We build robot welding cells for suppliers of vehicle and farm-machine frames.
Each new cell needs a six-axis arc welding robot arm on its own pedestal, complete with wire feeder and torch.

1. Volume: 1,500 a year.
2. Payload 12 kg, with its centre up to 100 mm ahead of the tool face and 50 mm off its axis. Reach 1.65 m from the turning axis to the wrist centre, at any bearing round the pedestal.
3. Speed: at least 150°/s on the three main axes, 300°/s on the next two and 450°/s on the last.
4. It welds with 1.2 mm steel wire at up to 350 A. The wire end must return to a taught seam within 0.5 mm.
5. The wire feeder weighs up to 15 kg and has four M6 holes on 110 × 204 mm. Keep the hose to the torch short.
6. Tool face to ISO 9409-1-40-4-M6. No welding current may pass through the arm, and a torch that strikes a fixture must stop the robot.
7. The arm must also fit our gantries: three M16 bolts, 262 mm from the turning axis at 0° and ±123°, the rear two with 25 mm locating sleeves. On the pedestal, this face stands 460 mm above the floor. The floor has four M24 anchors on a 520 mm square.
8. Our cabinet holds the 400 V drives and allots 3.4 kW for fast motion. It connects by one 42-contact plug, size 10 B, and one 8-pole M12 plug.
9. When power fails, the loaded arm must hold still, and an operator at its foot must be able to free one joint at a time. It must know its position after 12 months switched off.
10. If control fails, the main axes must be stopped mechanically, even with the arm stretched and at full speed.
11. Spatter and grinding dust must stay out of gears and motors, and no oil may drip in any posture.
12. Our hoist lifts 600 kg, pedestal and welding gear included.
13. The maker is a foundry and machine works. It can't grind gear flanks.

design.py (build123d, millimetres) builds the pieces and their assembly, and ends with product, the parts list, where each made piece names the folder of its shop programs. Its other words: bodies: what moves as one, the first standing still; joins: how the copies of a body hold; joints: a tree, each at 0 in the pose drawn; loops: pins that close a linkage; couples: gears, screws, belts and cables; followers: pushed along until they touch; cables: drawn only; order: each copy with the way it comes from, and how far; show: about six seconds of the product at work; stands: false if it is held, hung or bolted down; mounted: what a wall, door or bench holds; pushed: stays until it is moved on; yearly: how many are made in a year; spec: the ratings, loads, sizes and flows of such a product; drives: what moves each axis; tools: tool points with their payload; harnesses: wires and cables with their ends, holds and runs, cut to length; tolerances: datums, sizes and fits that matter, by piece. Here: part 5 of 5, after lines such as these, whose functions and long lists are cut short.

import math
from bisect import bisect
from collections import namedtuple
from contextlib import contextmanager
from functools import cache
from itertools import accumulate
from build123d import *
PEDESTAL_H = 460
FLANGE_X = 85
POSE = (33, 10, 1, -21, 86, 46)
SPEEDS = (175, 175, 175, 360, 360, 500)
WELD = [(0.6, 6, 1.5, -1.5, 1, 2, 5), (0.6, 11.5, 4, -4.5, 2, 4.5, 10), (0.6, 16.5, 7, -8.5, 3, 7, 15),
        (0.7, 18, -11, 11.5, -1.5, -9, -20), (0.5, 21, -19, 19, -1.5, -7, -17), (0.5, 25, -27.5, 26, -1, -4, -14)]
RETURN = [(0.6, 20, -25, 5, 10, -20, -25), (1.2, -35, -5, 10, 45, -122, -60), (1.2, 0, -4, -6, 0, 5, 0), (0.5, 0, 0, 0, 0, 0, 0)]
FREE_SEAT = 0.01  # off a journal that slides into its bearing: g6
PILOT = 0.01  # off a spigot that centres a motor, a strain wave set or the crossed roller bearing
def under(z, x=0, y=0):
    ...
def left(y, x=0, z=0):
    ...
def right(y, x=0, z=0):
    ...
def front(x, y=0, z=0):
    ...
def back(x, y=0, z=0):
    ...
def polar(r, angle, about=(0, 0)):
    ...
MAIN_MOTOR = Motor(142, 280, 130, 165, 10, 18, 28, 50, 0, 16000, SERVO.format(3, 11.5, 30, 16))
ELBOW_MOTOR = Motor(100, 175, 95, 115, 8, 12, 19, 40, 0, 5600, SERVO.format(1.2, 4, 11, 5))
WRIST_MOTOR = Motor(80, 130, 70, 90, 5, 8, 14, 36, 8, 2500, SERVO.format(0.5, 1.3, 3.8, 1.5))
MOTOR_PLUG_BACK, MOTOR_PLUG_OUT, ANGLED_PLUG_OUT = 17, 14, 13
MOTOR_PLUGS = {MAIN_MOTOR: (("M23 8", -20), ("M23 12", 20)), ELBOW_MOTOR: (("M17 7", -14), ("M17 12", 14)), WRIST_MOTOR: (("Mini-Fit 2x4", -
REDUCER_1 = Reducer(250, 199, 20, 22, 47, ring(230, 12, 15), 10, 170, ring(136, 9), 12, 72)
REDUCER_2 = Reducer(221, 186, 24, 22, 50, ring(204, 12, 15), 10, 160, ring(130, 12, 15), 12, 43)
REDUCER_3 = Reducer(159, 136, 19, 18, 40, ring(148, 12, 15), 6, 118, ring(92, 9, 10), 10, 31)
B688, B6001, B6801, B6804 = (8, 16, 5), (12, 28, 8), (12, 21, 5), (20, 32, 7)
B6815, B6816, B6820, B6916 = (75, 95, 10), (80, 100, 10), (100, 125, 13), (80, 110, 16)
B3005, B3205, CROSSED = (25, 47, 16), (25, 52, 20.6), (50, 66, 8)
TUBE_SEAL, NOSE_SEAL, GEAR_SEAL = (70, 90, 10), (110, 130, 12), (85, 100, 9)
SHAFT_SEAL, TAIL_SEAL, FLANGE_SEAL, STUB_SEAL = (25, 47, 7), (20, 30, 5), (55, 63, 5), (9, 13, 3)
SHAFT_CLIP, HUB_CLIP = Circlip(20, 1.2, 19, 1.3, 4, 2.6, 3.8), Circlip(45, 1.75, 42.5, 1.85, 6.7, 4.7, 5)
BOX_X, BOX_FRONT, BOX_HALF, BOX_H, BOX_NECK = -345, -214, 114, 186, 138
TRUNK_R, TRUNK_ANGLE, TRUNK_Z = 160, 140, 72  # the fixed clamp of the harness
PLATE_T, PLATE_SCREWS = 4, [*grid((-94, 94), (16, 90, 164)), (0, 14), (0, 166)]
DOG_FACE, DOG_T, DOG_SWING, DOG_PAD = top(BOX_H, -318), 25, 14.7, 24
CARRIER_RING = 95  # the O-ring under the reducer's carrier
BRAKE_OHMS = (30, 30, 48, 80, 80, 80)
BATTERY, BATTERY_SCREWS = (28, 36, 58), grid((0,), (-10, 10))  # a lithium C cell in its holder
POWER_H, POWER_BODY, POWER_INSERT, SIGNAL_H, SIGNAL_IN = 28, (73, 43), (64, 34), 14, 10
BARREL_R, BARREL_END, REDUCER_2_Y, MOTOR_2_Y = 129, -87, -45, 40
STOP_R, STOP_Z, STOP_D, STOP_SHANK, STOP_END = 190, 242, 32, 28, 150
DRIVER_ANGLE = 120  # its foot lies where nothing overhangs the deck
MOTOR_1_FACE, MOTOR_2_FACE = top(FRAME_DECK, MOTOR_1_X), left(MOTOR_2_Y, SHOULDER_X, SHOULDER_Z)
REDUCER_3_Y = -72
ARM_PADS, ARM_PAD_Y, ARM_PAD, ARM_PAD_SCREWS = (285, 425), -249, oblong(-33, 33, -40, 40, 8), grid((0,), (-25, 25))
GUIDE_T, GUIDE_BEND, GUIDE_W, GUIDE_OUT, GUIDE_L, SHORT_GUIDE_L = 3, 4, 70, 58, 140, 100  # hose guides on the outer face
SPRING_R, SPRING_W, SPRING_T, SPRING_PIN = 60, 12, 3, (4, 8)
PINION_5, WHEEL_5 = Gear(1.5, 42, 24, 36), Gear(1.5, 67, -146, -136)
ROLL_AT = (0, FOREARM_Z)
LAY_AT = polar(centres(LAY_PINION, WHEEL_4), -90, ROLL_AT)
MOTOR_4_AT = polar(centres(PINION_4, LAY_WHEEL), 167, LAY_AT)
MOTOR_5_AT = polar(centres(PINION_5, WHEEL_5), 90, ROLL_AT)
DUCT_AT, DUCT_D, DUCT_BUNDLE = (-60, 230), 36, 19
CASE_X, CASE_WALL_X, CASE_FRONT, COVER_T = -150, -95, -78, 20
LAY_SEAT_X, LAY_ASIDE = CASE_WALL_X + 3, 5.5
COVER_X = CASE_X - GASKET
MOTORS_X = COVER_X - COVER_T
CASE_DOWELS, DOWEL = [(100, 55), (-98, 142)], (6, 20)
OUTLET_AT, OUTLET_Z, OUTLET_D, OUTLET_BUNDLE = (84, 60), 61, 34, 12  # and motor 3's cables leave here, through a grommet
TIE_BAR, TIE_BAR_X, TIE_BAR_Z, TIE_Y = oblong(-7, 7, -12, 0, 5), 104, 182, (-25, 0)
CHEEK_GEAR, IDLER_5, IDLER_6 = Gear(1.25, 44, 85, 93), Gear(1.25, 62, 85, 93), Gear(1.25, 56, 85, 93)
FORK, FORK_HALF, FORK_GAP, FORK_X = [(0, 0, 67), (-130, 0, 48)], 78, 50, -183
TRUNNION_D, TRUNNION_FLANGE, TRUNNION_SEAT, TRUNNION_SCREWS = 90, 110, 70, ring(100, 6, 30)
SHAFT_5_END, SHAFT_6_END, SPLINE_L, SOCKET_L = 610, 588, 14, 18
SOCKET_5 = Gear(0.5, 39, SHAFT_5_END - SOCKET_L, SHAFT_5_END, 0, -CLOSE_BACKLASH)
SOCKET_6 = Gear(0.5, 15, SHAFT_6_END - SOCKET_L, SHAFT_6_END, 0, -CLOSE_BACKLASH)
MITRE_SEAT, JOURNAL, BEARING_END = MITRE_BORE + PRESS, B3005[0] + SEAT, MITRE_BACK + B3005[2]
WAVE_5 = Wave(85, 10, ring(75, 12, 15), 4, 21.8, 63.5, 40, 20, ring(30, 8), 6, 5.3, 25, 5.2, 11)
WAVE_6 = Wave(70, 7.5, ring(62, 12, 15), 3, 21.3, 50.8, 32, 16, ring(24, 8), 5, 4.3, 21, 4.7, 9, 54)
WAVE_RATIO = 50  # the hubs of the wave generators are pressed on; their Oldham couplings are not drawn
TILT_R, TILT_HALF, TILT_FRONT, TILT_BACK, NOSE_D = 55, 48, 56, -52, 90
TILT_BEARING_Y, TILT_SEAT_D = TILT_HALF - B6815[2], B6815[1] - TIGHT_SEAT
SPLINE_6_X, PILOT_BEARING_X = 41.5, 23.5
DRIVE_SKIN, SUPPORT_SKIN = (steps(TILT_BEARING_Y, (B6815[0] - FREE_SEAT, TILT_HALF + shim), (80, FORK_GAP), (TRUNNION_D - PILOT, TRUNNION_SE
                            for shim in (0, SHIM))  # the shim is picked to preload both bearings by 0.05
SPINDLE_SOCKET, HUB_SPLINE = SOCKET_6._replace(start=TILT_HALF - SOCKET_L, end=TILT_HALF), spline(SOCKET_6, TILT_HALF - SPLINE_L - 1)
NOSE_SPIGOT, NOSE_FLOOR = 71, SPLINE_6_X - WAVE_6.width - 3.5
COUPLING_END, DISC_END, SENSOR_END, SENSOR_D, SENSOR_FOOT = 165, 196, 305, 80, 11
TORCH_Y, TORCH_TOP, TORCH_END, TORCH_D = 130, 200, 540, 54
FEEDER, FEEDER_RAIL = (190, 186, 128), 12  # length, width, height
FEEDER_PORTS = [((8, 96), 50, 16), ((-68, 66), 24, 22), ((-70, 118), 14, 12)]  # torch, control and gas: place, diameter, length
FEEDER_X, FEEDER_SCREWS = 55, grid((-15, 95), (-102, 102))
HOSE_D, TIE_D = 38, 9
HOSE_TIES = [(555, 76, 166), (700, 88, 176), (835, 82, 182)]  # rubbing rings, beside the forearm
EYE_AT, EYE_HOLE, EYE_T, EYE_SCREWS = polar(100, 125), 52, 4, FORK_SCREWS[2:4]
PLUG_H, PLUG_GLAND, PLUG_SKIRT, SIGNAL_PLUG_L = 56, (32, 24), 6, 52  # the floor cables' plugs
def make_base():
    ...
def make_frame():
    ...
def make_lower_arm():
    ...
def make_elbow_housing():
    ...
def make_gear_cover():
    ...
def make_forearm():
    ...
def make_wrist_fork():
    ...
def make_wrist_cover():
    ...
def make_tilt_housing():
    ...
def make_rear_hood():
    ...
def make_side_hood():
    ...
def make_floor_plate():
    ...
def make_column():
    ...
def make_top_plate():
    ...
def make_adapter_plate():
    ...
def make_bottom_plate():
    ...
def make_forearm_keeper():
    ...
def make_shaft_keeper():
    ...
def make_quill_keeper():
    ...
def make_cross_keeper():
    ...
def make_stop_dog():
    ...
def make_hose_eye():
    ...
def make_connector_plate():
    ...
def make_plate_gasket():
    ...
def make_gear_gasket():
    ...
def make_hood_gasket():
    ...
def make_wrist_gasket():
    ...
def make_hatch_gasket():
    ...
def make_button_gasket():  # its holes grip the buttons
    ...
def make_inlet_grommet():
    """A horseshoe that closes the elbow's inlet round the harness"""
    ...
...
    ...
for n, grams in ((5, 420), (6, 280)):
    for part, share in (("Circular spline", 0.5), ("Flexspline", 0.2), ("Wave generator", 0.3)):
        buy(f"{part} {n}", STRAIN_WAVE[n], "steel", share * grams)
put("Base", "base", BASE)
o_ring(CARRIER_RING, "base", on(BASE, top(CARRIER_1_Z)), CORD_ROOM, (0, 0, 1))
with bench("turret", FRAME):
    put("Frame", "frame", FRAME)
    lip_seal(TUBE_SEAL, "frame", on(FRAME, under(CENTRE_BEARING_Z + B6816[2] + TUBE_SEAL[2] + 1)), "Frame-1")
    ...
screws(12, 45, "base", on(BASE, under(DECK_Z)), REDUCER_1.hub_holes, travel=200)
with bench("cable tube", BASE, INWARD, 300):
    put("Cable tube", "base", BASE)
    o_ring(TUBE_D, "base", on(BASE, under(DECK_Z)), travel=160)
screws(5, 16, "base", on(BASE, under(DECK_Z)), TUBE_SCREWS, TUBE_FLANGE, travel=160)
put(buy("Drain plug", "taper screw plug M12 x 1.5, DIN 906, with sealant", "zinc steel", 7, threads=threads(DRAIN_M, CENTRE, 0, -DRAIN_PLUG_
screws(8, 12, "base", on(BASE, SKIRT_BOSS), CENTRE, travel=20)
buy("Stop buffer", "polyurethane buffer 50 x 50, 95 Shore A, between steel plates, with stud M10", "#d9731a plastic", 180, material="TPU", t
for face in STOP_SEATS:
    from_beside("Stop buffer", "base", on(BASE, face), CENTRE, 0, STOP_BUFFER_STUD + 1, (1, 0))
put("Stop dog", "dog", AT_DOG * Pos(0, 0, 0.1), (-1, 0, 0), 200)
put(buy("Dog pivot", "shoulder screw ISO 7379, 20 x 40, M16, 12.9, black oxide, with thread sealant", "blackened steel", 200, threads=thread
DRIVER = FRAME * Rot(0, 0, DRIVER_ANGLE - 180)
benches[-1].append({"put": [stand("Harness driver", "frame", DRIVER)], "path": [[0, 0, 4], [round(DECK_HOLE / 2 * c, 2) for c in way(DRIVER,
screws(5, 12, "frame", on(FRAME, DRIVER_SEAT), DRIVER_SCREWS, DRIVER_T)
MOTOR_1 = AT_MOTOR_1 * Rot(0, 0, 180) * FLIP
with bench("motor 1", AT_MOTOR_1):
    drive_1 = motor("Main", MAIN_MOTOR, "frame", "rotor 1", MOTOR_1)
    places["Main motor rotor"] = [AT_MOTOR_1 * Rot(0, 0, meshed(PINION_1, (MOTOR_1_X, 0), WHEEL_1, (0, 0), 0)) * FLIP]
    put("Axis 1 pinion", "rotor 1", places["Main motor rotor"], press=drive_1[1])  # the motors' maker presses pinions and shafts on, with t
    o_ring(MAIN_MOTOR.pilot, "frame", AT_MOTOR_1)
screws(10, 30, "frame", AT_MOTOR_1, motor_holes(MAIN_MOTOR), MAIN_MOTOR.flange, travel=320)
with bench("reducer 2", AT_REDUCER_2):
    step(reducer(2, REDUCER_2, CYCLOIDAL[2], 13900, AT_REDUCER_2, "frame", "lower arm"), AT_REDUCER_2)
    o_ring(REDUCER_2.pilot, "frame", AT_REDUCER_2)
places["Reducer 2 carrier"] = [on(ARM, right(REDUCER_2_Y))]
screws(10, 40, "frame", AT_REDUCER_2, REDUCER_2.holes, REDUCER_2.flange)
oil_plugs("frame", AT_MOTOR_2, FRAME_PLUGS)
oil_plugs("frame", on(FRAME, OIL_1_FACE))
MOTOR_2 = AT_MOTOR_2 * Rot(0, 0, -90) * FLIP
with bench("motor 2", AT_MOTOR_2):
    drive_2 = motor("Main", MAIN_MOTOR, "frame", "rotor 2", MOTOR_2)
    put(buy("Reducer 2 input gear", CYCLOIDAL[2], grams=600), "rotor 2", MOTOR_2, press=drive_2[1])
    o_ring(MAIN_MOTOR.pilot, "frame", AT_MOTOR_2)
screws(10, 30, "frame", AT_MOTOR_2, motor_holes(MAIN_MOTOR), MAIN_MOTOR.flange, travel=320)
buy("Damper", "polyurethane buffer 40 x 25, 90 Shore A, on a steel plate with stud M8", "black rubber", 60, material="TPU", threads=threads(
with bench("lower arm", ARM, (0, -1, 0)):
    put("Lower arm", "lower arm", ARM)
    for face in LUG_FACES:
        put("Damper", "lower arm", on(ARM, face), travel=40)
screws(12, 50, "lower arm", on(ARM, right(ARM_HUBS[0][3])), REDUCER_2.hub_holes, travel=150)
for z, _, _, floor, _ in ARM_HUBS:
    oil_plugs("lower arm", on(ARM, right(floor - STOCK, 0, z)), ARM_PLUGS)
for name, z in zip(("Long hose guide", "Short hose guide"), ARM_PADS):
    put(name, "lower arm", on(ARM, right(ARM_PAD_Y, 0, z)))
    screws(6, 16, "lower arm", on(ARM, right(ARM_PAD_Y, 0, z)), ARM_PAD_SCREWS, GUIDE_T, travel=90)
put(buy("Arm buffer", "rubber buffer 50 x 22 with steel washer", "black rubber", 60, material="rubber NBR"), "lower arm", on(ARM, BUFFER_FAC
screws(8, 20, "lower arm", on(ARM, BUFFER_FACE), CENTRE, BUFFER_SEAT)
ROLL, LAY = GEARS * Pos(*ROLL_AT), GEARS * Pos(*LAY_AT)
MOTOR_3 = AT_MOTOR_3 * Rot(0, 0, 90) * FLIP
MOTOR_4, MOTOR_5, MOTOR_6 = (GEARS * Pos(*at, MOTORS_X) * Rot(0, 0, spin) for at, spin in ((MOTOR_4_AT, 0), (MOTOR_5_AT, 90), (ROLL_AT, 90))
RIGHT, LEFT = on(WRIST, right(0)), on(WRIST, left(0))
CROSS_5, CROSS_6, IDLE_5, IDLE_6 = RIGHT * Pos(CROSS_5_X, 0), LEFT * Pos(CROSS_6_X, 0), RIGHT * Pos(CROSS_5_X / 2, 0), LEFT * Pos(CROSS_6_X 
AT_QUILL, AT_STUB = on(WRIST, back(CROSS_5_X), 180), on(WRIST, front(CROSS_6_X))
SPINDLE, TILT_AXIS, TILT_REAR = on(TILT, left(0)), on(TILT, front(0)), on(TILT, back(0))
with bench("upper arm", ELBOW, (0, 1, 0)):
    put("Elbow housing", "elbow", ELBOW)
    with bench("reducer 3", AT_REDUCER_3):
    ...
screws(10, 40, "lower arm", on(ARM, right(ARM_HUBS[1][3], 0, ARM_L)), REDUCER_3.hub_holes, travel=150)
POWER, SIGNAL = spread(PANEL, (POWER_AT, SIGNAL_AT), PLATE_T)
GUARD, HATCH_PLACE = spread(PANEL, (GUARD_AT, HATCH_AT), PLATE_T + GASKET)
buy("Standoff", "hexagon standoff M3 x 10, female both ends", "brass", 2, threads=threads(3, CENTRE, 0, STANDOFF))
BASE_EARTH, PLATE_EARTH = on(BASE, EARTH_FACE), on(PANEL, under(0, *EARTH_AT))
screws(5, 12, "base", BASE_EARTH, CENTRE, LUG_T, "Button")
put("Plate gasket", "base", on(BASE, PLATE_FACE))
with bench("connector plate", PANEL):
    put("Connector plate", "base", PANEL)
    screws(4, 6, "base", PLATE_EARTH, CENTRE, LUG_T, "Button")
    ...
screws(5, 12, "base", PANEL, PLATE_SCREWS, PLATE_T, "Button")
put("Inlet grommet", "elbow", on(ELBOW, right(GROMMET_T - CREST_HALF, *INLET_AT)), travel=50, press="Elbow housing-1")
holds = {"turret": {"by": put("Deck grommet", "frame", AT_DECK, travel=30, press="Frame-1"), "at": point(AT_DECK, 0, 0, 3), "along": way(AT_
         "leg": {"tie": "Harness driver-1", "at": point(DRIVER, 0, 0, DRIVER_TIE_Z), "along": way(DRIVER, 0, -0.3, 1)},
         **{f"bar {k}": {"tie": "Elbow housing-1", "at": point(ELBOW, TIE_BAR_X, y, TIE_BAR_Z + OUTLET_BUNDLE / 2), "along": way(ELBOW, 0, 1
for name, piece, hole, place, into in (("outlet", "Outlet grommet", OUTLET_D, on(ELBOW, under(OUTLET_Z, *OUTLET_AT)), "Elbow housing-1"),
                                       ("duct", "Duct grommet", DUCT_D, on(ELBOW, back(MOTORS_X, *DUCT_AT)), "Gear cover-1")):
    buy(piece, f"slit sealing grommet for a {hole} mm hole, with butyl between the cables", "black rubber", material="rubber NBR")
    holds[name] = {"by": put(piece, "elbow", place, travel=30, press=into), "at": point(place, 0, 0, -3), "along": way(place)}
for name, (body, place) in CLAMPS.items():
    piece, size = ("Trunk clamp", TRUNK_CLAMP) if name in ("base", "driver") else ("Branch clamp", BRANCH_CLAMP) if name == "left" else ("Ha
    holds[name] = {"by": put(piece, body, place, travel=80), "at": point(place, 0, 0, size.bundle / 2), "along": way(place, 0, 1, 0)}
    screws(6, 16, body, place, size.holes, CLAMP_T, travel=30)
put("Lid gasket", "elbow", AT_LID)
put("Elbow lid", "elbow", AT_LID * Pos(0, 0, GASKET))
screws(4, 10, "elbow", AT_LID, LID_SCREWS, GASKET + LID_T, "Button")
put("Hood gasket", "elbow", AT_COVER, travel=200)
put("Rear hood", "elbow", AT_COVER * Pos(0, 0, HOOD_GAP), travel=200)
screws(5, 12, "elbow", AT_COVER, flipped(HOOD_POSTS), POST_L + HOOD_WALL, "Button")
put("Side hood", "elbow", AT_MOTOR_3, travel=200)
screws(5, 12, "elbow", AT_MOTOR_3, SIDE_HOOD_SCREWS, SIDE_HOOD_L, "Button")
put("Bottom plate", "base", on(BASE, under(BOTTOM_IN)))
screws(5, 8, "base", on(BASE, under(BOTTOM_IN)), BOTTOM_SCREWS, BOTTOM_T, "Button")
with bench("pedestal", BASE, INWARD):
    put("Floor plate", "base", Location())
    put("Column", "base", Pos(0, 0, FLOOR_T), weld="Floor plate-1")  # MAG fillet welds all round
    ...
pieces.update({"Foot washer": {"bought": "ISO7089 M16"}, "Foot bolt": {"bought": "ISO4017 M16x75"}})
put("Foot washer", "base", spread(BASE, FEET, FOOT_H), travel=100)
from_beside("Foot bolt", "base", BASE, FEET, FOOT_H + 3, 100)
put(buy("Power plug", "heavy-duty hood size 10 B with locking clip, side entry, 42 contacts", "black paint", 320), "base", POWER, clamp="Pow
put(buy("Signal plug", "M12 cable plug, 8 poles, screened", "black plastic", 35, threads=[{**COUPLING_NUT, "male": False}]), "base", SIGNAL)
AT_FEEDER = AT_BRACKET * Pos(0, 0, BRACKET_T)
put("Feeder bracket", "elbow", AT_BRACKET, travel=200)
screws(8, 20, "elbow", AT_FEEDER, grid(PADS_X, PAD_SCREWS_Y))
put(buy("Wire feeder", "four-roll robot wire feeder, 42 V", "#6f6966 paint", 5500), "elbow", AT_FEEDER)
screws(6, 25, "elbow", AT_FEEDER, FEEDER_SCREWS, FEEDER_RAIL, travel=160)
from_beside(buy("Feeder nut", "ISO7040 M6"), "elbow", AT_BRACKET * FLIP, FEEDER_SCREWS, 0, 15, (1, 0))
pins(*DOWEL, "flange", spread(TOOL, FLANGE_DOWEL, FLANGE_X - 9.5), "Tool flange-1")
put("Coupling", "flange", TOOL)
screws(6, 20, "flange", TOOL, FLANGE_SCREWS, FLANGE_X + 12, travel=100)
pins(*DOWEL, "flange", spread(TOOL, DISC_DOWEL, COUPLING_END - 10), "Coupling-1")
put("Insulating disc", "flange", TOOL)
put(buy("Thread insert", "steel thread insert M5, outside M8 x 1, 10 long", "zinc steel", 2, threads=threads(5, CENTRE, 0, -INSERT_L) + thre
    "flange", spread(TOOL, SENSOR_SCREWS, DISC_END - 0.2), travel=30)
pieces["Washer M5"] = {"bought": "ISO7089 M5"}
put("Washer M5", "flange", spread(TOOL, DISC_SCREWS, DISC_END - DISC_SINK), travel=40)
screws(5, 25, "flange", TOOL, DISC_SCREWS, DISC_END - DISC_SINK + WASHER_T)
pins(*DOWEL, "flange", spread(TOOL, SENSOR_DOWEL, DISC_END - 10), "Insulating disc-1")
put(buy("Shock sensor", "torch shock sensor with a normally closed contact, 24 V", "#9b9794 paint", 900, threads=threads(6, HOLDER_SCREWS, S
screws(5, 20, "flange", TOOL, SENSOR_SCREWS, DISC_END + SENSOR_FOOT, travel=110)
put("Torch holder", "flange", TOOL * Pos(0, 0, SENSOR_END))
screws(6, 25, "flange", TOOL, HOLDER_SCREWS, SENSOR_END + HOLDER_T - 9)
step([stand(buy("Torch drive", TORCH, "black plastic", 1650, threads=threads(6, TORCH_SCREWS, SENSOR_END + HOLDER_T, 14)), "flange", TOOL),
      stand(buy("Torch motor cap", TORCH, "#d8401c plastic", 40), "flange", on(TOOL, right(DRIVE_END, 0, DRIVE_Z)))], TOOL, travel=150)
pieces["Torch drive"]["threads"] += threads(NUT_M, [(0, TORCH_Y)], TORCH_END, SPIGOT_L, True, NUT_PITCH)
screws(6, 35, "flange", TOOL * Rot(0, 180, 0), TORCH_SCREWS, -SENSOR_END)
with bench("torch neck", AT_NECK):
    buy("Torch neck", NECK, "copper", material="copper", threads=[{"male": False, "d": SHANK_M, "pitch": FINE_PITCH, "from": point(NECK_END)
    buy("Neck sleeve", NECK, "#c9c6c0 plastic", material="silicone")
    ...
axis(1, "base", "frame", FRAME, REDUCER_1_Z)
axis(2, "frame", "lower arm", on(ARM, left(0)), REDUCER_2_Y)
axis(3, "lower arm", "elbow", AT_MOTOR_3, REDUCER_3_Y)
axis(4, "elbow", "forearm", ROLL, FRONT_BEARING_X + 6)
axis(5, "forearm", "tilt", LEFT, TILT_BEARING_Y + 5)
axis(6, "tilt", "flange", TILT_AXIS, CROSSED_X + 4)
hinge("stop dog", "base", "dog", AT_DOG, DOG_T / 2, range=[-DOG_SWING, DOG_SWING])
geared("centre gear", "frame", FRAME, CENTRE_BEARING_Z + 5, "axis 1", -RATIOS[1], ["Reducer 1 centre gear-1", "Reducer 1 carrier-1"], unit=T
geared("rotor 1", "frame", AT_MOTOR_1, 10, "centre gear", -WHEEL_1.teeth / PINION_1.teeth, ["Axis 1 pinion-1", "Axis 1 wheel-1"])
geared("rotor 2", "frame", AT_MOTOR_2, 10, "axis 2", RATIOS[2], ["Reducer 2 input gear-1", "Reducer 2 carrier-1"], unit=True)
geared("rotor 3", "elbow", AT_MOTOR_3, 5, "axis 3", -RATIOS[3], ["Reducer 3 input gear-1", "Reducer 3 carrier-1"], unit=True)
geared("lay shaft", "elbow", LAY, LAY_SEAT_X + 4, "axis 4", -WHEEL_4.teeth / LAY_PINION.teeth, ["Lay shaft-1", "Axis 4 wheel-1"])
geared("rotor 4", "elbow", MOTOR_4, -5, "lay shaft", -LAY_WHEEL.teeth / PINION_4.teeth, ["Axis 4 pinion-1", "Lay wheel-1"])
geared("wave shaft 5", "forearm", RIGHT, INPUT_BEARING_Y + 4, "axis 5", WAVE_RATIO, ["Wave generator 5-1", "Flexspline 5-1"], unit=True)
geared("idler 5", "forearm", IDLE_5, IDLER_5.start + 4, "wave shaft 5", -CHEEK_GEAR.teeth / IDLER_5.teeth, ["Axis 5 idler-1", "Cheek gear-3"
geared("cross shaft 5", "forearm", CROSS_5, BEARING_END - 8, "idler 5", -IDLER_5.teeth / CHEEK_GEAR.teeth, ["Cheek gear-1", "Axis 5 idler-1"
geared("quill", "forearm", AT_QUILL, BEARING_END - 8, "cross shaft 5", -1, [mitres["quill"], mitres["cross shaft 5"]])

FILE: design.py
hinge("shaft 5", "elbow", "shaft 5", ROLL, COVER_X - 5)
geared("rotor 5", "elbow", MOTOR_5, -5, "shaft 5", -WHEEL_5.teeth / PINION_5.teeth, ["Axis 5 pinion-1", "Axis 5 wheel-1"])
# axis 6: motor, inner shaft, stub, mitre pair, left cheek, mitre pair, strain wave set
geared("wave shaft 6", "tilt", TILT_REAR, BEARING_END - 8, "axis 6", WAVE_RATIO, ["Wave generator 6-1", "Flexspline 6-1"], unit=True)
geared("tilt spindle", "tilt", SPINDLE, BEARING_END - 8, "wave shaft 6", -1, [mitres["tilt spindle"], mitres["wave shaft 6"]])
hinge("hub shaft", "forearm", "hub shaft", LEFT, FORK_HALF - 4)
geared("idler 6", "forearm", IDLE_6, IDLER_6.start + 4, "hub shaft", -CHEEK_GEAR.teeth / IDLER_6.teeth, ["Axis 6 idler-1", "Cheek gear-4"])
geared("cross shaft 6", "forearm", CROSS_6, BEARING_END - 8, "idler 6", -IDLER_6.teeth / CHEEK_GEAR.teeth, ["Cheek gear-2", "Axis 6 idler-1"])
geared("stub", "forearm", AT_STUB, BEARING_END - 8, "cross shaft 6", -1, [mitres["stub"], mitres["cross shaft 6"]])
hinge("shaft 6", "elbow", "shaft 6", MOTOR_6, -5)
loops = [{"between": pair, "at": point(place, socket.module * socket.teeth / 2, 0, socket.end - SPLINE_L / 2), "axis": way(place, 1, 0, 0)}
         for pair, place, socket in ((["shaft 5", "quill"], FOREARM, SOCKET_5), (["hub shaft", "tilt spindle"], SPINDLE, SPINDLE_SOCKET), (["shaft 6", "stub"], FOREARM, SOCKET_6))]
# Motor 6 turns with axis 4 as well as with axis 5, and the controller allows for both
TORQUES = ((980, 2450), (1180, 3060), (412, 1030), (72, 190), (39, 98), (25, 56))  # rated and peak, N m
drives = [{"joint": f"axis {n}", "by": by, "rated": rated, "peak": peak, "speed": speed, "brake": True, **({"with": f"axis {n - 1}"} if n > 4 else {})}
          for n, by, (rated, peak), speed in zip(range(1, 7), (drive_1, drive_2, drive_3, drive_4, drive_5, drive_6), TORQUES, SPEEDS)]


# ================================================================ wiring
# Rails, all from the cabinet, whose two contactors in series cut the drives at an emergency stop, so that the brakes close:
#   motor phases   U, V, W and PE from six servo drives, 400 V: 7 A (peak 19) on axes 1 and 2, 3 A on axis 3, 1.4 A on axes 4 to 6;
#                  power socket, a screened torsion cable to each motor; its screen is earthed at both ends
#   brakes         24 V, 3 A from the brake contactor, and 24 V for the buttons; power socket, brake board, a pair in each motor's cable;
#                  in a power cut, the plug of the release battery feeds contacts 26 and 28 alone, for the buttons
#   measurement    24 V, 0.15 A, with the serial line on the signal socket; a screened cable to each resolver and thermistor,
#                  whose screen goes to the base through the measurement board's screws
#   earth          from the power socket to each motor, and to a screw of its own on the base and on the connector plate
#   back-up        3.6 V from the battery to the measurement board
#   welding        350 A, 42 V for feeder and torch drive, and the shock sensor's stop contact run in the welder's hose packages
def motor_end(case, unit, place, plug, x):
    half, z = unit.side / 2, MOTOR_PLUG_BACK - unit.length
    if unit is MAIN_MOTOR:
        return {"on": case, "by": plug, "at": point(place, x, half + MOTOR_PLUG_OUT, z), "out": way(place, 0, 1, 0), "keyed": "coded inserts"}
    y = half + (ANGLED_PLUG_OUT if unit is ELBOW_MOTOR else MOTOR_PLUG_OUT / 2)
    return {"on": case, "by": plug, "at": point(place, x, y, z + MOTOR_PLUG_BACK - 4), "out": way(place), "row": way(place, 1, 0, 0), "keyed": "coded housings"}


def end(copy, by, place, **more):
    return {"on": copy, "by": by, "at": point(place), "out": way(place), **more}


def lug(copy, place, *toward):
    return {"on": copy, "by": "ring M5" if place is BASE_EARTH else "ring M4", "at": point(place), "out": way(place, *toward, 0), "row": way(place)}


def on_floor(x, y, z):
    return {"by": "open", "at": point(BASE, x, y, z - PEDESTAL_H), "out": way(BASE, 1, 1, 0)}


def run(*via, cover=None):
    """Points are given with their link."""
    return {"via": [point(*v) if isinstance(v, tuple) else v for v in via], **({"cover": cover} if cover else {})}


MOTORS = list(zip((drive_1, drive_2, drive_3, drive_4, drive_5, drive_6), (MAIN_MOTOR, MAIN_MOTOR, ELBOW_MOTOR, *[WRIST_MOTOR] * 3), (MOTOR_1, MOTOR_2, MOTOR_3, MOTOR_4, MOTOR_5, MOTOR_6)))
PHASES = (("U", "brown"), ("V", "black"), ("W", "grey"), ("PE", "green-yellow"))
# Contacts of U, V, W, earth, the brake pair and the screen. On the M23 servo plug, 2 is the leading earth contact, bonded to the shell
MOTOR_PINS = {MAIN_MOTOR: "1 4 3 2 A B shell", ELBOW_MOTOR: "1 2 3 PE 4 5 shell", WRIST_MOTOR: "1 2 3 4 5 6 7"}
SIGNALS = (("EXC_P", "white"), ("EXC_N", "brown"), ("SIN{}", "green"), ("REF", "yellow"), ("COS{}", "grey"), ("REF", "pink"), ("PTC{}", "blue"), ("GND", "red"), ("SCREEN", "screen"))
MOTOR_AMPS, SLEEVE = (7, 7, 3, 1.4, 1.4, 1.4), "orange braid"
ends = {"power": {"on": "Power socket-1", "drawn": "Power insert-1", "by": "heavy-duty", "at": point(POWER, 0, 0, -PLATE_T), "out": way(POWER, *INWARD), "amps": 10, "mm2": 2.5},
        "supply": {"board": "Brake board-1", "ref": "J1"}, "brakes": {"board": "Brake board-1", "ref": "J2"}}
wires = [[net, f"power.{24 + k}", f"supply.{k}", f"AWG20 {colour}", amps] for k, (net, colour, amps) in
         enumerate((("+24V", "red", 3), ("RELEASE", "orange", 3), ("0V", "black", 1.5), ("0V", "black", 1.5)), 1)]
ends["strip"] = {"by": "strip", "at": point(BASE, -298, -28, 128), "along": way(BASE, 0.5, -1, -0.1)}  # the jackets of the motor cables end here
# From here to the fixed clamp the cables lie in a loose S, so that the connector plate draws out 150 mm with all its plugs in
holds["breakout"] = {"at": point(BASE, -203, -35, 84), "along": way(BASE, 0.3, 1, -0.2)}
motor_cables = []
for n, ((case, _), unit, place) in enumerate(MOTORS, 1):
    ends |= {f"{name}{n}": motor_end(case, unit, place, *plug) for name, plug in zip("ms", MOTOR_PLUGS[unit])}
    ends[f"r{n}"] = {"board": "Measurement board-1", "ref": f"J{n}", "keyed": "numbered sleeves"}
    amps, mm2 = round(24 / BRAKE_OHMS[n - 1], 1), 1.5 if unit is MAIN_MOTOR else 0.5
    cores = [(f"{net}{n}", f"power.{4 * n - 4 + k}", colour, mm2, MOTOR_AMPS[n - 1] * (k < 4)) for k, (net, colour) in enumerate(PHASES, 1)]
    cores += [(f"BRAKE{n}", f"brakes.{n}", "red", 0.5, amps), ("0V", f"brakes.{n + 6}", "white", 0.5, amps), (f"SCREEN{n}", f"power.{28 + n}", "screen", 0.5, 0)]
    wires += [[net, pin, f"strip.{7 * n - 7 + k}", f"{size} mm2 flex 600 V {colour.replace('screen', 'clear')}", load] for k, (net, pin, colour, size, load) in enumerate(cores, 1)]
    motor_cables += [
        {"kind": f"{'4x1.5+2x0.5' if unit is MAIN_MOTOR else '6x0.5'} screened robot cable", "d": 8.5 if unit is MAIN_MOTOR else 7.2, "from": "strip", "to": f"m{n}",
         "cores": [[net, str(7 * n - 7 + k), MOTOR_PINS[unit].split()[k - 1], f"{colour} {size} mm2", load] for k, (net, _, colour, size, load) in enumerate(cores, 1)]},
        {"kind": "8x0.14 screened robot cable", "d": 5.4, "from": f"r{n}", "to": f"s{n}",
         "cores": [[net.format(n), str(k), str(k), colour, 0.02] for k, (net, colour) in enumerate(SIGNALS, 1)]}]
COIL_L, COIL_SWEEP = 1690, TRUNK_ANGLE + 720 - DRIVER_ANGLE - POSE[0]  # clockwise, from the fixed clamp to the driver's
COIL = [(BASE, *polar(r, TRUNK_ANGLE - COIL_SWEEP * k / 12), z) for k, (r, z) in
        enumerate(zip((166, 166, 162, 156, 149, 142, 134, 126, 118, 108, 96), (36, 22, 22, 22, 22, 22, 22, 22, 28, 44, 62)), 1)]
runs = [
    run("power", 110, "supply", cover="sleeve"), run("power", 88, "strip", cover="ties"), run("brakes", 120, (BASE, -285, 15, 95), "strip", cover="sleeve"),
    run("strip", 138, (BASE, -250, -68, 106), "breakout", cover="ties"),
    *(run(f"r{n}", length, (BASE, -222, -55, 40), (BASE, -228, -78, 66), "breakout") for n, length in enumerate((255, 235, 215, 180, 160, 140), 1)),
    run("breakout", 180, "base", COIL_L, *COIL, "driver", 173, (DRIVER, -45, 52, 80), "leg", 160, "turret", cover=SLEEVE),
    run("turret", 175, (FRAME, -8, 50, 350), "left", cover=SLEEVE),
    *(run("left", length, (FRAME, *via), name, cover=SLEEVE) for name, length, via in (
        ("m1", 375, (-80, 225, 430)), ("s1", 390, (-50, 225, 430)), ("m2", 290, (-50, 255, 360)), ("s2", 300, (-50, 255, 380)))),
    run("turret", 162, (FRAME, -6, -50, 342), "right", 550, (FRAME, 40, -275, 330), (ARM, 0, -270, 20), "low", 360, "high",
        515, (ARM, 10, -255, 700), (ELBOW, 90, -230, 170), "elbow", cover=SLEEVE),
    run("elbow", 88, "bar 1", TIE_Y[1] - TIE_Y[0], "bar 2", 171, (ELBOW, *OUTLET_AT, 130), "outlet", cover="sleeve"), run("outlet", 330, (ELBOW, 120, 90, -35), (ELBOW, 115, 35, -70), (ELBOW, 68, 22, -15), "m3"), run("outlet", 106, "s3"),
    run("elbow", 368, (ELBOW, 112, -65, 212), (ELBOW, 50, -20, 220), (ELBOW, -60, *DUCT_AT), "duct", cover=SLEEVE),
    *(run("duct", *via, f"{name}{n}") for name in "ms" for n, *via in ((4, 208, (ELBOW, -205, -82, 150)), (5, 108), (6, 180, (ELBOW, -220, -62, 175))))]
SERIAL = (("TX_P", "white"), ("TX_N", "brown"), ("RX_N", "green"), ("RX_P", "yellow"), ("GND", "grey"), ("+24V", "pink"))
FEEDER_BACK = on(AT_FEEDER, back(FEEDER_X - FEEDER[0] / 2))
TORCH_PORT, _, GAS_PORT = (on(AT_FEEDER, front(FEEDER_X + FEEDER[0] / 2 + out, *at)) for at, _, out in FEEDER_PORTS)
harnesses = [
    {"name": "Robot", "after": "Plate gasket-1", "ends": ends, "holds": holds, "runs": runs, "wires": wires, "cables": motor_cables},
    {"name": "Serial", "after": "@battery",
     "ends": {"socket": end("Signal socket-1", "lead", on(SIGNAL, under(-SIGNAL_IN))), "board": {"board": "Measurement board-1", "ref": "J7"}},
     "runs": [run("socket", 140, (BASE, -290, -50, 125), "board", cover="twisted")],
     "wires": [[net, f"socket.{k}", f"board.{k}", f"AWG26 {colour}", 0.15] for k, (net, colour) in enumerate(SERIAL, 1)]},
    {"name": "Battery", "after": "@battery",
     "ends": {"cell": end("Battery-1", "lead", on(HATCH_PLACE, under(-BATTERY[2]))), "board": {"board": "Measurement board-1", "ref": "J8"}},
     "runs": [run("cell", 110, (BASE, -250, -75, 80), "board", cover="twisted")],
     "wires": [["VBAT", "cell.1", "board.1", "AWG26 red", 0.01], ["GND", "cell.2", "board.2", "AWG26 black", 0.01]]},
    {"name": "Earth", "after": "@battery",
     "ends": {"socket": end("Power socket-1", "ferrule", on(POWER, under(-PLATE_T, -27)), row=way(POWER, 0, 1, 0), pitch=6),
              "base": lug("Base-1", BASE_EARTH, 0, -1), "plate": lug("Connector plate-1", PLATE_EARTH, 0, -1)},
     "runs": [run("socket", 260, (POWER, -28, 0, -70), (POWER, -40, -20, -100), (POWER, -52, -50, -70), (POWER, -50, -36, -30), "base"), run("socket", 62, (POWER, -34, 8, -24), (POWER, -50, 12, -9), "plate")],
     "wires": [["PE", f"socket.{k}", f"{name}.1", "1.5 mm2 flex green-yellow"] for k, name in enumerate(("base", "plate"), 1)]},
    {"name": "Shock sensor",
     "ends": {"sensor": end("Shock sensor-1", "lead", on(TOOL, left(SENSOR_D / 2, 0, 215))), "torch": end("Torch drive-1", "lead", on(TOOL, right(TORCH_Y - 31, 0, 250)))},
     "runs": [run("sensor", 78, "torch", cover="grey sleeve")],
     "wires": [["STOP_A", "sensor.1", "torch.1", "AWG24 brown", 0.05], ["STOP_B", "sensor.2", "torch.2", "AWG24 blue", 0.05]]},
    {"name": "Gas",
     "ends": {"valve": end("Wire feeder-1", "fitting", on(AT_FEEDER, right(-FEEDER[1] / 2, 135, 72))), "union": end("Wire feeder-1", "fitting", GAS_PORT)},
     "runs": [run("valve", 230, (AT_FEEDER, 150, -165, 95), (AT_FEEDER, 205, -135, 125), "union")],
     "cables": [{"kind": "white PU hose 8x6", "d": 8, "from": "valve", "to": "union"}]},
    {"name": "Power cable",
     "ends": {"plug": end("Power socket-1", "heavy-duty", on(POWER, right(-20 - PLUG_GLAND[1], 0, POWER_H + PLUG_H / 2)), drawn="Power plug-1"), "cabinet": on_floor(-700, -200, 12)},
     "runs": [run("plug", 800, (BASE, -430, 15, -250), (BASE, -560, -70, -440), "cabinet")],
     "cables": [{"kind": "screened robot power cable", "d": 22, "from": "plug", "to": "cabinet", "amps": 7}]},
    {"name": "Signal cable",
     "ends": {"plug": end("Signal socket-1", "M12 8", SIGNAL * Pos(0, 0, SIGNAL_PLUG_L), drawn="Signal plug-1"), "cabinet": on_floor(-920, -240, 6)},
     "runs": [run("plug", 940, (BASE, -512, -62, 100), (BASE, -586, -62, 27), (BASE, -641, -62, -171), (BASE, -800, -150, -440), "cabinet", cover="grey sleeve")],
     "cables": [{"kind": "screened robot signal cable", "d": 8, "from": "plug", "to": "cabinet", "amps": 0.15}]}]


def hose(d, *through):
    """Each point is given with its body and link, and may have a direction."""
    return {"d": d, "finish": "black rubber", "through": [[body, point(link, *p), *(way(link, *v) for v in more)] for body, link, p, *more in through]}


# The welder's hose packages come ready-made round their wire liners: to the torch, from the power source, and from the wire drum.
# The torch's package slides in the eye on the forearm; while they are fitted, the controller keeps axes 3, 4 and 6 within what they allow
ORIGIN, OUT = (0, 0, 0), (0, 0, 1)
TIES = [on(ELBOW, front(*at)) for at in HOSE_TIES]

cables = [
    hose(HOSE_D, ("elbow", TORCH_PORT, ORIGIN, OUT), ("elbow", ELBOW, (228, 62, 300)), ("elbow", ELBOW, (262, 84, 205)), ("elbow", ELBOW, (380, 88, 168)),
         ("forearm", TIES[0], ORIGIN, OUT), ("forearm", AT_EYE, (*EYE_AT, EYE_T / 2), INWARD), *(("forearm", place, ORIGIN, OUT) for place in TIES[1:]),
         ("forearm", ELBOW, (918, 15, 140)), ("flange", TOOL, (0, TORCH_Y, TORCH_TOP), OUT)),
    *(hose(TIE_D, *(("forearm", place * Rot(0, 0, a), ((HOSE_D + TIE_D) / 2, 0, 0), (0, 1, 0)) for a in range(0, 361, 60))) for place in TIES),  # its rubbing rings
    hose(30, ("elbow", FEEDER_BACK, (50, 50, 0), OUT), ("elbow", ELBOW, (-190, -170, 260)), ("lower arm", ARM, (-230, -247, 528)),
         ("lower arm", ARM, (-260, -194, 94)), ("frame", FRAME, (-240, -230, 300)), ("base", FRAME, (-400, -300, -100)), ("base", BASE, (-590, -400, 16 - PEDESTAL_H), (-1, 0.3, 0))),
    hose(18, ("elbow", FEEDER_BACK, (0, 96, 0), OUT), ("elbow", ELBOW, (-130, -150, 350)), ("elbow", ELBOW, (-10, -300, 190)),
         ("elbow", ELBOW, (125, -300, 20)), ("lower arm", ARM, (55, -285, 576)),
         *(("lower arm", ARM, (0, ARM_PAD_Y - GUIDE_OUT / 2, z), INWARD) for z in (475, 215)), ("frame", FRAME, (40, -300, 480)), ("frame", FRAME, (-240, -300, 300)), ("base", FRAME, (-400, -360, -100)),
         ("base", BASE, (-590, -460, 10 - PEDESTAL_H), (-1, 0.3, 0)))]


def copies(name, piece):
    return [place * piece for place in places[name]]


if __name__ == "__main__":
    assembly = Compound(children=[
        *copies("Base", make_base()),  # Base
        *copies("O-ring 95x2", make_o_ring(CARRIER_RING)),  # O-ring 95x2
        *copies("Frame", make_frame()),  # Frame
        *copies("Lip seal 70x90x10", make_lip_seal(TUBE_SEAL)),  # Lip seal 70x90x10
        *copies("Bearing 6816 inner ring", make_inner_ring(B6816)),  # Bearing 6816 inner ring
        *copies("Bearing 6816 outer ring", make_outer_ring(B6816)),  # Bearing 6816 outer ring
        *copies("O-ring 199x2", make_o_ring(REDUCER_1.pilot)),  # O-ring 199x2
        *copies("Reducer 1 case", make_reducer_case(REDUCER_1)),  # Reducer 1 case
        *copies("Reducer 1 carrier", make_reducer_carrier(REDUCER_1)),  # Reducer 1 carrier
        *copies("Reducer 1 centre gear", make_reducer_1_centre_gear()),  # Reducer 1 centre gear
        *copies("Axis 1 wheel", make_axis_1_wheel()),  # Axis 1 wheel
        *copies("Cap screw M10x35", make_cap_screw(10, 35)),  # Cap screw M10x35
        *copies("Stop pin", make_stop_pin()),  # Stop pin
        *copies("Set screw", make_set_screw()),  # Set screw
        *copies("Cap screw M12x45", make_cap_screw(12, 45)),  # Cap screw M12x45
        *copies("O-ring 70x2", make_o_ring(WRIST_MOTOR.pilot)),  # O-ring 70x2
        *copies("Cable tube", make_cable_tube()),  # Cable tube
        *copies("Drain plug", make_drain_plug()),  # Drain plug
        *copies("Cap screw M5x16, thread lock", make_cap_screw(5, 16)),  # Cap screw M5x16, thread lock
        *copies("Stop buffer", make_stop_buffer()),  # Stop buffer
        *copies("Harness driver", make_harness_driver()),  # Harness driver
        *copies("Stop dog", make_stop_dog()),  # Stop dog
        *copies("Dog pivot", make_dog_pivot()),  # Dog pivot
        *copies("O-ring 130x2", make_o_ring(MAIN_MOTOR.pilot)),  # O-ring 130x2
        *copies("Main motor case", make_motor_case(MAIN_MOTOR)),  # Main motor case
        *copies("Main motor stator", make_motor_insert(MAIN_MOTOR, 0)),  # Main motor stator
        *copies("Main motor brake", make_motor_insert(MAIN_MOTOR, 1)),  # Main motor brake
        *copies("Main motor resolver", make_motor_insert(MAIN_MOTOR, 2)),  # Main motor resolver
        *copies("Main motor rotor", make_motor_rotor(MAIN_MOTOR)),  # Main motor rotor
        *copies("Axis 1 pinion", make_axis_1_pinion()),  # Axis 1 pinion
        *copies("Cap screw M10x30", make_cap_screw(10, 30)),  # Cap screw M10x30
        *copies("O-ring 186x2", make_o_ring(REDUCER_2.pilot)),  # O-ring 186x2
        *copies("Reducer 2 case", make_reducer_case(REDUCER_2)),  # Reducer 2 case
        *copies("Reducer 2 carrier", make_reducer_carrier(REDUCER_2)),  # Reducer 2 carrier
        *copies("Cap screw M10x40", make_cap_screw(10, 40)),  # Cap screw M10x40
        *copies("Oil plug", make_oil_plug()),  # Oil plug
        *copies("Reducer 2 input gear", make_input_gear(MAIN_MOTOR, REDUCER_2, MOTOR_2_Y - REDUCER_2_Y)),  # Reducer 2 input gear
        *copies("Damper", make_damper()),  # Damper
        *copies("Lower arm", make_lower_arm()),  # Lower arm
        *copies("Cap screw M12x50", make_cap_screw(12, 50)),  # Cap screw M12x50
        *copies("Long hose guide", make_long_hose_guide()),  # Long hose guide
        *copies("Cap screw M6x16, thread lock", make_cap_screw(6, 16)),  # Cap screw M6x16, thread lock
        *copies("Short hose guide", make_short_hose_guide()),  # Short hose guide
        *copies("Arm buffer", make_arm_buffer()),  # Arm buffer
        *copies("Cap screw M8x20, thread lock", make_cap_screw(8, 20)),  # Cap screw M8x20, thread lock
        *copies("Elbow housing", make_elbow_housing()),  # Elbow housing
        *copies("O-ring 136x2", make_o_ring(REDUCER_3.pilot)),  # O-ring 136x2
        *copies("Reducer 3 case", make_reducer_case(REDUCER_3)),  # Reducer 3 case
        *copies("Reducer 3 carrier", make_reducer_carrier(REDUCER_3)),  # Reducer 3 carrier
        *copies("Cap screw M6x30", make_cap_screw(6, 30)),  # Cap screw M6x30
        *copies("Elbow motor case", make_motor_case(ELBOW_MOTOR)),  # Elbow motor case
        *copies("Elbow motor stator", make_motor_insert(ELBOW_MOTOR, 0)),  # Elbow motor stator
        *copies("Elbow motor brake", make_motor_insert(ELBOW_MOTOR, 1)),  # Elbow motor brake
        *copies("Elbow motor resolver", make_motor_insert(ELBOW_MOTOR, 2)),  # Elbow motor resolver
        *copies("Elbow motor rotor", make_motor_rotor(ELBOW_MOTOR)),  # Elbow motor rotor
        *copies("Reducer 3 input gear", make_input_gear(ELBOW_MOTOR, REDUCER_3, -REDUCER_3_Y)),  # Reducer 3 input gear
        *copies("Cap screw M8x25", make_cap_screw(8, 25)),  # Cap screw M8x25
        *copies("Cap screw M8x12", make_cap_screw(8, 12)),  # Cap screw M8x12
        *copies("Lip seal 85x100x9", make_lip_seal(GEAR_SEAL)),  # Lip seal 85x100x9
        *copies("Forearm", make_forearm()),  # Forearm
        *copies("Lip seal 110x130x12", make_lip_seal(NOSE_SEAL)),  # Lip seal 110x130x12
        *copies("Bearing 6820 inner ring", make_inner_ring(B6820)),  # Bearing 6820 inner ring
        *copies("Bearing 6820 outer ring", make_outer_ring(B6820)),  # Bearing 6820 outer ring
        *copies("Bearing 6916 inner ring", make_inner_ring(B6916)),  # Bearing 6916 inner ring
        *copies("Bearing 6916 outer ring", make_outer_ring(B6916)),  # Bearing 6916 outer ring
        *copies("Wave spring", make_wave_spring()),  # Wave spring
        *copies("Forearm keeper", make_forearm_keeper()),  # Forearm keeper
        *copies("Shim 80x88", make_shim(80, 88)),  # Shim 80x88
        *copies("Bearing 6001 inner ring", make_inner_ring(B6001)),  # Bearing 6001 inner ring
        *copies("Bearing 6001 outer ring", make_outer_ring(B6001)),  # Bearing 6001 outer ring
        *copies("Axis 4 wheel", make_axis_4_wheel()),  # Axis 4 wheel
        *copies("Spring pin 4x8", make_spring_pin(*SPRING_PIN)),  # Spring pin 4x8
        *copies("Scissor spring", make_scissor_spring()),  # Scissor spring
        *copies("Scissor wheel", make_scissor_wheel()),  # Scissor wheel
        *copies("Circlip 45", make_circlip(HUB_CLIP)),  # Circlip 45
        *copies("Cap screw M6x20, thread lock", make_cap_screw(6, 20)),  # Cap screw M6x20, thread lock
        *copies("Lip seal 25x47x7", make_lip_seal(SHAFT_SEAL)),  # Lip seal 25x47x7
        *copies("Lay shaft", make_lay_shaft()),  # Lay shaft
        *copies("Lay wheel", make_lay_wheel()),  # Lay wheel
        *copies("Shaft 5", make_shaft_5()),  # Shaft 5
        *copies("Needle bearing", make_needle_bearing()),  # Needle bearing
        *copies("Axis 5 wheel", make_axis_5_wheel()),  # Axis 5 wheel
        *copies("Bearing 6804 inner ring", make_inner_ring(B6804)),  # Bearing 6804 inner ring
        *copies("Bearing 6804 outer ring", make_outer_ring(B6804)),  # Bearing 6804 outer ring
        *copies("Shaft keeper", make_shaft_keeper()),  # Shaft keeper
        *copies("Circlip 20", make_circlip(SHAFT_CLIP)),  # Circlip 20
        *copies("Lip seal 20x30x5", make_lip_seal(TAIL_SEAL)),  # Lip seal 20x30x5
        *copies("Dowel 6x20", make_dowel(6, 20)),  # Dowel 6x20
        *copies("Gear gasket", make_gear_gasket()),  # Gear gasket
        *copies("Gear cover", make_gear_cover()),  # Gear cover
        *copies("Cap screw M5x25, thread lock", make_cap_screw(5, 25)),  # Cap screw M5x25, thread lock
        *copies("Wrist motor case", make_motor_case(WRIST_MOTOR)),  # Wrist motor case
        *copies("Wrist motor stator", make_motor_insert(WRIST_MOTOR, 0)),  # Wrist motor stator
        *copies("Wrist motor brake", make_motor_insert(WRIST_MOTOR, 1)),  # Wrist motor brake
        *copies("Wrist motor resolver", make_motor_insert(WRIST_MOTOR, 2)),  # Wrist motor resolver
        *copies("Wrist motor rotor", make_motor_rotor(WRIST_MOTOR)),  # Wrist motor rotor
        *copies("Axis 4 pinion", make_axis_4_pinion()),  # Axis 4 pinion
        *copies("Axis 5 pinion", make_axis_5_pinion()),  # Axis 5 pinion
        *copies("Shaft 6", make_shaft_6()),  # Shaft 6
        *copies("Hood post", make_hood_post()),  # Hood post
        *copies("Wrist fork", make_wrist_fork()),  # Wrist fork
        *copies("Stub", make_stub()),  # Stub
        *copies("Shim 15x28", make_shim(15, 28)),  # Shim 15x28
        *copies("Mitre gear, left hand", make_mitre_gear(1)),  # Mitre gear, left hand
        *copies("Mitre gear, right hand", make_mitre_gear(-1)),  # Mitre gear, right hand
        *copies("Bearing 3005 inner ring", make_inner_ring(B3005)),  # Bearing 3005 inner ring
        *copies("Bearing 3005 outer ring", make_outer_ring(B3005)),  # Bearing 3005 outer ring
        *copies("Quill", make_quill()),  # Quill
        *copies("Lip seal 9x13x3", make_lip_seal(STUB_SEAL)),  # Lip seal 9x13x3
        *copies("Bearing 3205 inner ring", make_inner_ring(B3205)),  # Bearing 3205 inner ring
        *copies("Bearing 3205 outer ring", make_outer_ring(B3205)),  # Bearing 3205 outer ring
        *copies("Keeper screw", make_keeper_screw()),  # Keeper screw
        *copies("Quill keeper", make_quill_keeper()),  # Quill keeper
        *copies("Cross keeper", make_cross_keeper()),  # Cross keeper
        *copies("Cross shaft", make_cross_shaft()),  # Cross shaft
        *copies("Cheek gear", make_cheek_gear()),  # Cheek gear
        *copies("Tilt housing", make_tilt_housing()),  # Tilt housing
        *copies("Bearing 6801 inner ring", make_inner_ring(B6801)),  # Bearing 6801 inner ring
        *copies("Bearing 6801 outer ring", make_outer_ring(B6801)),  # Bearing 6801 outer ring
        *copies("Wave shaft 6", make_wave_shaft_6()),  # Wave shaft 6
        *copies("Tilt cap", make_tilt_cap()),  # Tilt cap
        *copies("Button screw M4x10", make_button_screw(4, 10)),  # Button screw M4x10
        *copies("Tilt spindle", make_tilt_spindle()),  # Tilt spindle
        *copies("Wave generator 6", make_wave_generator(WAVE_6)),  # Wave generator 6
        *copies("Circular spline 6", make_circular_spline(WAVE_6)),  # Circular spline 6
        *copies("Cap screw M3x16, thread lock", make_cap_screw(3, 16)),  # Cap screw M3x16, thread lock
        *copies("Bearing nose", make_bearing_nose()),  # Bearing nose
        *copies("Bearing CRBS508 inner ring", make_inner_ring(CROSSED)),  # Bearing CRBS508 inner ring
        *copies("Bearing CRBS508 outer ring", make_outer_ring(CROSSED)),  # Bearing CRBS508 outer ring
        *copies("Tool flange", make_tool_flange()),  # Tool flange
        *copies("Output hub", make_output_hub()),  # Output hub
        *copies("Nose cap", make_nose_cap()),  # Nose cap
        *copies("Lip seal 55x63x5", make_lip_seal(FLANGE_SEAL)),  # Lip seal 55x63x5
        *copies("Cap screw M5x12, thread lock", make_cap_screw(5, 12)),  # Cap screw M5x12, thread lock
        *copies("Cap screw M4x30", make_cap_screw(4, 30)),  # Cap screw M4x30
        *copies("Bearing 688 inner ring", make_inner_ring(B688)),  # Bearing 688 inner ring
        *copies("Bearing 688 outer ring", make_outer_ring(B688)),  # Bearing 688 outer ring
        *copies("Flexspline 6", make_flexspline(WAVE_6)),  # Flexspline 6
        *copies("Cap screw M4x25", make_cap_screw(4, 25)),  # Cap screw M4x25
        *copies("Bearing 6815 inner ring", make_inner_ring(B6815)),  # Bearing 6815 inner ring
        *copies("Bearing 6815 outer ring", make_outer_ring(B6815)),  # Bearing 6815 outer ring
        *copies("Drive trunnion", make_drive_trunnion()),  # Drive trunnion
        *copies("Cap screw M4x16", make_cap_screw(4, 16)),  # Cap screw M4x16
        *copies("Flexspline 5", make_flexspline(WAVE_5)),  # Flexspline 5
        *copies("Cap screw M4x12, thread lock", make_cap_screw(4, 12)),  # Cap screw M4x12, thread lock
        *copies("Circular spline 5", make_circular_spline(WAVE_5)),  # Circular spline 5
        *copies("Wave shaft 5", make_wave_shaft_5()),  # Wave shaft 5
        *copies("Bearing plate", make_bearing_plate()),  # Bearing plate
        *copies("Wave generator 5", make_wave_generator(WAVE_5)),  # Wave generator 5
        *copies("Support trunnion", make_support_trunnion()),  # Support trunnion
        *copies("Shim 75x81", make_shim(75, 81)),  # Shim 75x81
        *copies("Hub shaft", make_hub_shaft()),  # Hub shaft
        *copies("Idler pin", make_idler_pin()),  # Idler pin
        *copies("Axis 5 idler", make_axis_5_idler()),  # Axis 5 idler
        *copies("Wrist gasket", make_wrist_gasket()),  # Wrist gasket
        *copies("Wrist cover", make_wrist_cover()),  # Wrist cover
        *copies("Axis 6 idler", make_axis_6_idler()),  # Axis 6 idler
        *copies("Cap screw M6x25", make_cap_screw(6, 25)),  # Cap screw M6x25
        *copies("Hose eye", make_hose_eye()),  # Hose eye
        *copies("Hose bush", make_hose_bush()),  # Hose bush
        *copies("Button screw M5x12", make_button_screw(5, 12)),  # Button screw M5x12
        *copies("Plate gasket", make_plate_gasket()),  # Plate gasket
        *copies("Connector plate", make_connector_plate()),  # Connector plate
        *copies("Button screw M4x6", make_button_screw(4, 6)),  # Button screw M4x6
        *copies("Power socket", make_power_socket()),  # Power socket
        *copies("Power insert", make_power_insert()),  # Power insert
        *copies("Button screw M4x8", make_button_screw(4, 8)),  # Button screw M4x8
        *copies("Signal socket", make_signal_socket()),  # Signal socket
        *copies("Socket nut", make_socket_nut()),  # Socket nut
        *copies("Brake board", make_brake_board()),  # Brake board
        *copies("Brake button", make_brake_button()),  # Brake button
        *copies("Standoff", make_standoff()),  # Standoff
        *copies("Button screw M3x6", make_button_screw(3, 6)),  # Button screw M3x6
        *copies("Button gasket", make_button_gasket()),  # Button gasket
        *copies("Button guard", make_button_guard()),  # Button guard
        *copies("Button screw M3x10, thread lock", make_button_screw(3, 10)),  # Button screw M3x10, thread lock
        *copies("Board shelf", make_board_shelf()),  # Board shelf
        *copies("Clinch nut", make_clinch_nut()),  # Clinch nut
        *copies("Measurement board", make_measurement_board()),  # Measurement board
        *copies("Hatch gasket", make_hatch_gasket()),  # Hatch gasket
        *copies("Battery hatch", make_battery_hatch()),  # Battery hatch
        *copies("Battery", make_battery()),  # Battery
        *copies("Inlet grommet", make_inlet_grommet()),  # Inlet grommet
        *copies("Duct grommet", make_grommet(DUCT_D, DUCT_BUNDLE)),  # Duct grommet
        *copies("Outlet grommet", make_grommet(OUTLET_D, OUTLET_BUNDLE)),  # Outlet grommet
        *copies("Lid gasket", make_lid_gasket()),  # Lid gasket
        *copies("Elbow lid", make_elbow_lid()),  # Elbow lid
        *copies("Deck grommet", make_deck_grommet()),  # Deck grommet
        *copies("Branch clamp", make_branch_clamp()),  # Branch clamp
        *copies("Hood gasket", make_hood_gasket()),  # Hood gasket
        *copies("Trunk clamp", make_trunk_clamp()),  # Trunk clamp
        *copies("Harness clamp", make_harness_clamp()),  # Harness clamp
        *copies("Rear hood", make_rear_hood()),  # Rear hood
        *copies("Side hood", make_side_hood()),  # Side hood
        *copies("Bottom plate", make_bottom_plate()),  # Bottom plate

        *copies("Button screw M5x8, thread lock", make_button_screw(5, 8)),  # Button screw M5x8, thread lock
        *copies("Floor plate", make_floor_plate()),  # Floor plate
        *copies("Column", make_column()),  # Column
        *copies("Top plate", make_top_plate()),  # Top plate
        *copies("Levelling screw", make_levelling_screw()),  # Levelling screw
        *copies("Adapter plate", make_adapter_plate()),  # Adapter plate
        *copies("Cap screw M16x55", make_cap_screw(16, 55)),  # Cap screw M16x55
        *copies("Guide sleeve", make_guide_sleeve()),  # Guide sleeve
        *copies("Foot washer", make_foot_washer()),  # Foot washer
        *copies("Foot bolt", make_foot_bolt()),  # Foot bolt
        *copies("Power plug", make_power_plug()),  # Power plug
        *copies("Signal plug", make_signal_plug()),  # Signal plug
        *copies("Feeder bracket", make_feeder_bracket()),  # Feeder bracket
        *copies("Wire feeder", make_wire_feeder()),  # Wire feeder
        *copies("Feeder nut", make_feeder_nut()),  # Feeder nut
        *copies("Coupling", make_coupling()),  # Coupling
        *copies("Insulating disc", make_insulating_disc()),  # Insulating disc
        *copies("Thread insert", make_thread_insert()),  # Thread insert
        *copies("Washer M5", make_washer()),  # Washer M5
        *copies("Cap screw M5x20, thread lock", make_cap_screw(5, 20)),  # Cap screw M5x20, thread lock
        *copies("Shock sensor", make_shock_sensor()),  # Shock sensor
        *copies("Torch holder", make_torch_holder()),  # Torch holder
        *copies("Torch drive", make_torch_drive()),  # Torch drive
        *copies("Torch motor cap", make_torch_motor_cap()),  # Torch motor cap
        *copies("Cap screw M6x35", make_cap_screw(6, 35)),  # Cap screw M6x35
        *copies("Torch neck", make_torch_neck()),  # Torch neck
        *copies("Neck lock nut", make_neck_lock_nut()),  # Neck lock nut
        *copies("Gas diffuser", make_gas_diffuser()),  # Gas diffuser
        *copies("Neck sleeve", make_neck_sleeve()),  # Neck sleeve
        *copies("Neck liner", make_neck_liner()),  # Neck liner
        *copies("Contact tip", make_contact_tip()),  # Contact tip
        *copies("Nozzle insulator", make_nozzle_insulator()),  # Nozzle insulator
        *copies("Gas nozzle", make_gas_nozzle()),  # Gas nozzle
    ])

# Dowel holes, and the bores that set the centres of the gears of axes 4 and 5
CLOSE_BORES = {"Elbow housing": [*((CASE_X + 5, at) for at in CASE_DOWELS), (CASE_WALL_X + 4, ROLL_AT), (LAY_SEAT_X + 4, LAY_AT)],
               "Gear cover": [*((COVER_X - 4, at) for at in (*CASE_DOWELS, ROLL_AT, LAY_AT)), (MOTORS_X + 4, MOTOR_4_AT), (MOTORS_X + 4, MOTOR_5_AT)]}
tolerances = {name: [{"at": [x, *at], "position": 0.035} for x, at in bores] for name, bores in CLOSE_BORES.items()}
# The pilots that centre the main motors and the two strain wave sets
tolerances["Frame"] = [{"at": point(face.location, MAIN_MOTOR.pilot / 2, 0, -4), "size": [0, 0.04]} for face in (MOTOR_1_FACE, MOTOR_2_FACE)]
tolerances["Tilt housing"] = [{"at": [TILT_FRONT - 2, 0, NOSE_SPIGOT / 2], "size": [0, 0.035]}]
tolerances["Tilt housing"] += [{"at": [0, side * (TILT_HALF - 5), TILT_SEAT_D / 2], "size": [-0.015, 0.02]} for side in (1, -1)]  # N7
tolerances["Bearing nose"] = [{"at": [(NOSE_SPIGOT - PILOT) / 2, 0, TILT_FRONT - 2], "size": [-0.02, 0]}, {"at": [WAVE_6.pilot / 2, 0, SPLINE_6_X + 2], "size": "H7"}]
tolerances["Wrist fork"] = [{"at": [0, side * (TRUNNION_SEAT - 5), TRUNNION_D / 2], "size": "H7"} for side in (1, -1)]
for name in ("Drive trunnion", "Support trunnion"):
    tolerances[name] = [{"at": [d / 2, 0, z - 5], "size": "h6"} for d, z in ((TRUNNION_D - PILOT, TRUNNION_SEAT), (B6815[0] - FREE_SEAT, TILT_HALF))]
product = {
    "name": "Six-axis arc welding robot arm",
    "yearly": 1500,
    "pieces": pieces,
    "bodies": bodies,
    "joins": joins,
    "joints": joints,
    "couples": couples,
    "loops": loops,
    "followers": [{"joint": "stop dog", "between": ["Stop dog-1", "Stop pin-1"], "pushed": True}],
    "drives": drives,
    "tools": [{"on": "Tool flange-1", "at": point(TOOL, 0, 0, FLANGE_X), "payload_kg": 12}],
    "harnesses": harnesses,
    "cables": cables,
    "order": order,
    "show": [{"move": {f"axis {n}": row[n] for n in range(1, 7)}, "seconds": row[0], "steady": row in WELD} for row in WELD + RETURN],
    "stands": False,
    "mounted": ["Floor plate-1"],
    "tolerances": {name: {"general": "ISO 2768-mK", "features": features} for name, features in tolerances.items()},
    "spec": {"grams": 497000, "volts": 400, "watts": 3400, "loads": [
        {"on": "Stop pin-1", "newtons": 16000, "way": way(FRAME, 0, 1, 0), "at": point(FRAME, STOP_R, -STOP_D / 2, BOX_H + DOG_T / 2)},
        {"on": "Feeder bracket-1", "newtons": 450, "way": [0, 0, -1], "at": point(AT_FEEDER, FEEDER_X, 0, 0)}]},  # 15 kg at three times its weight
}
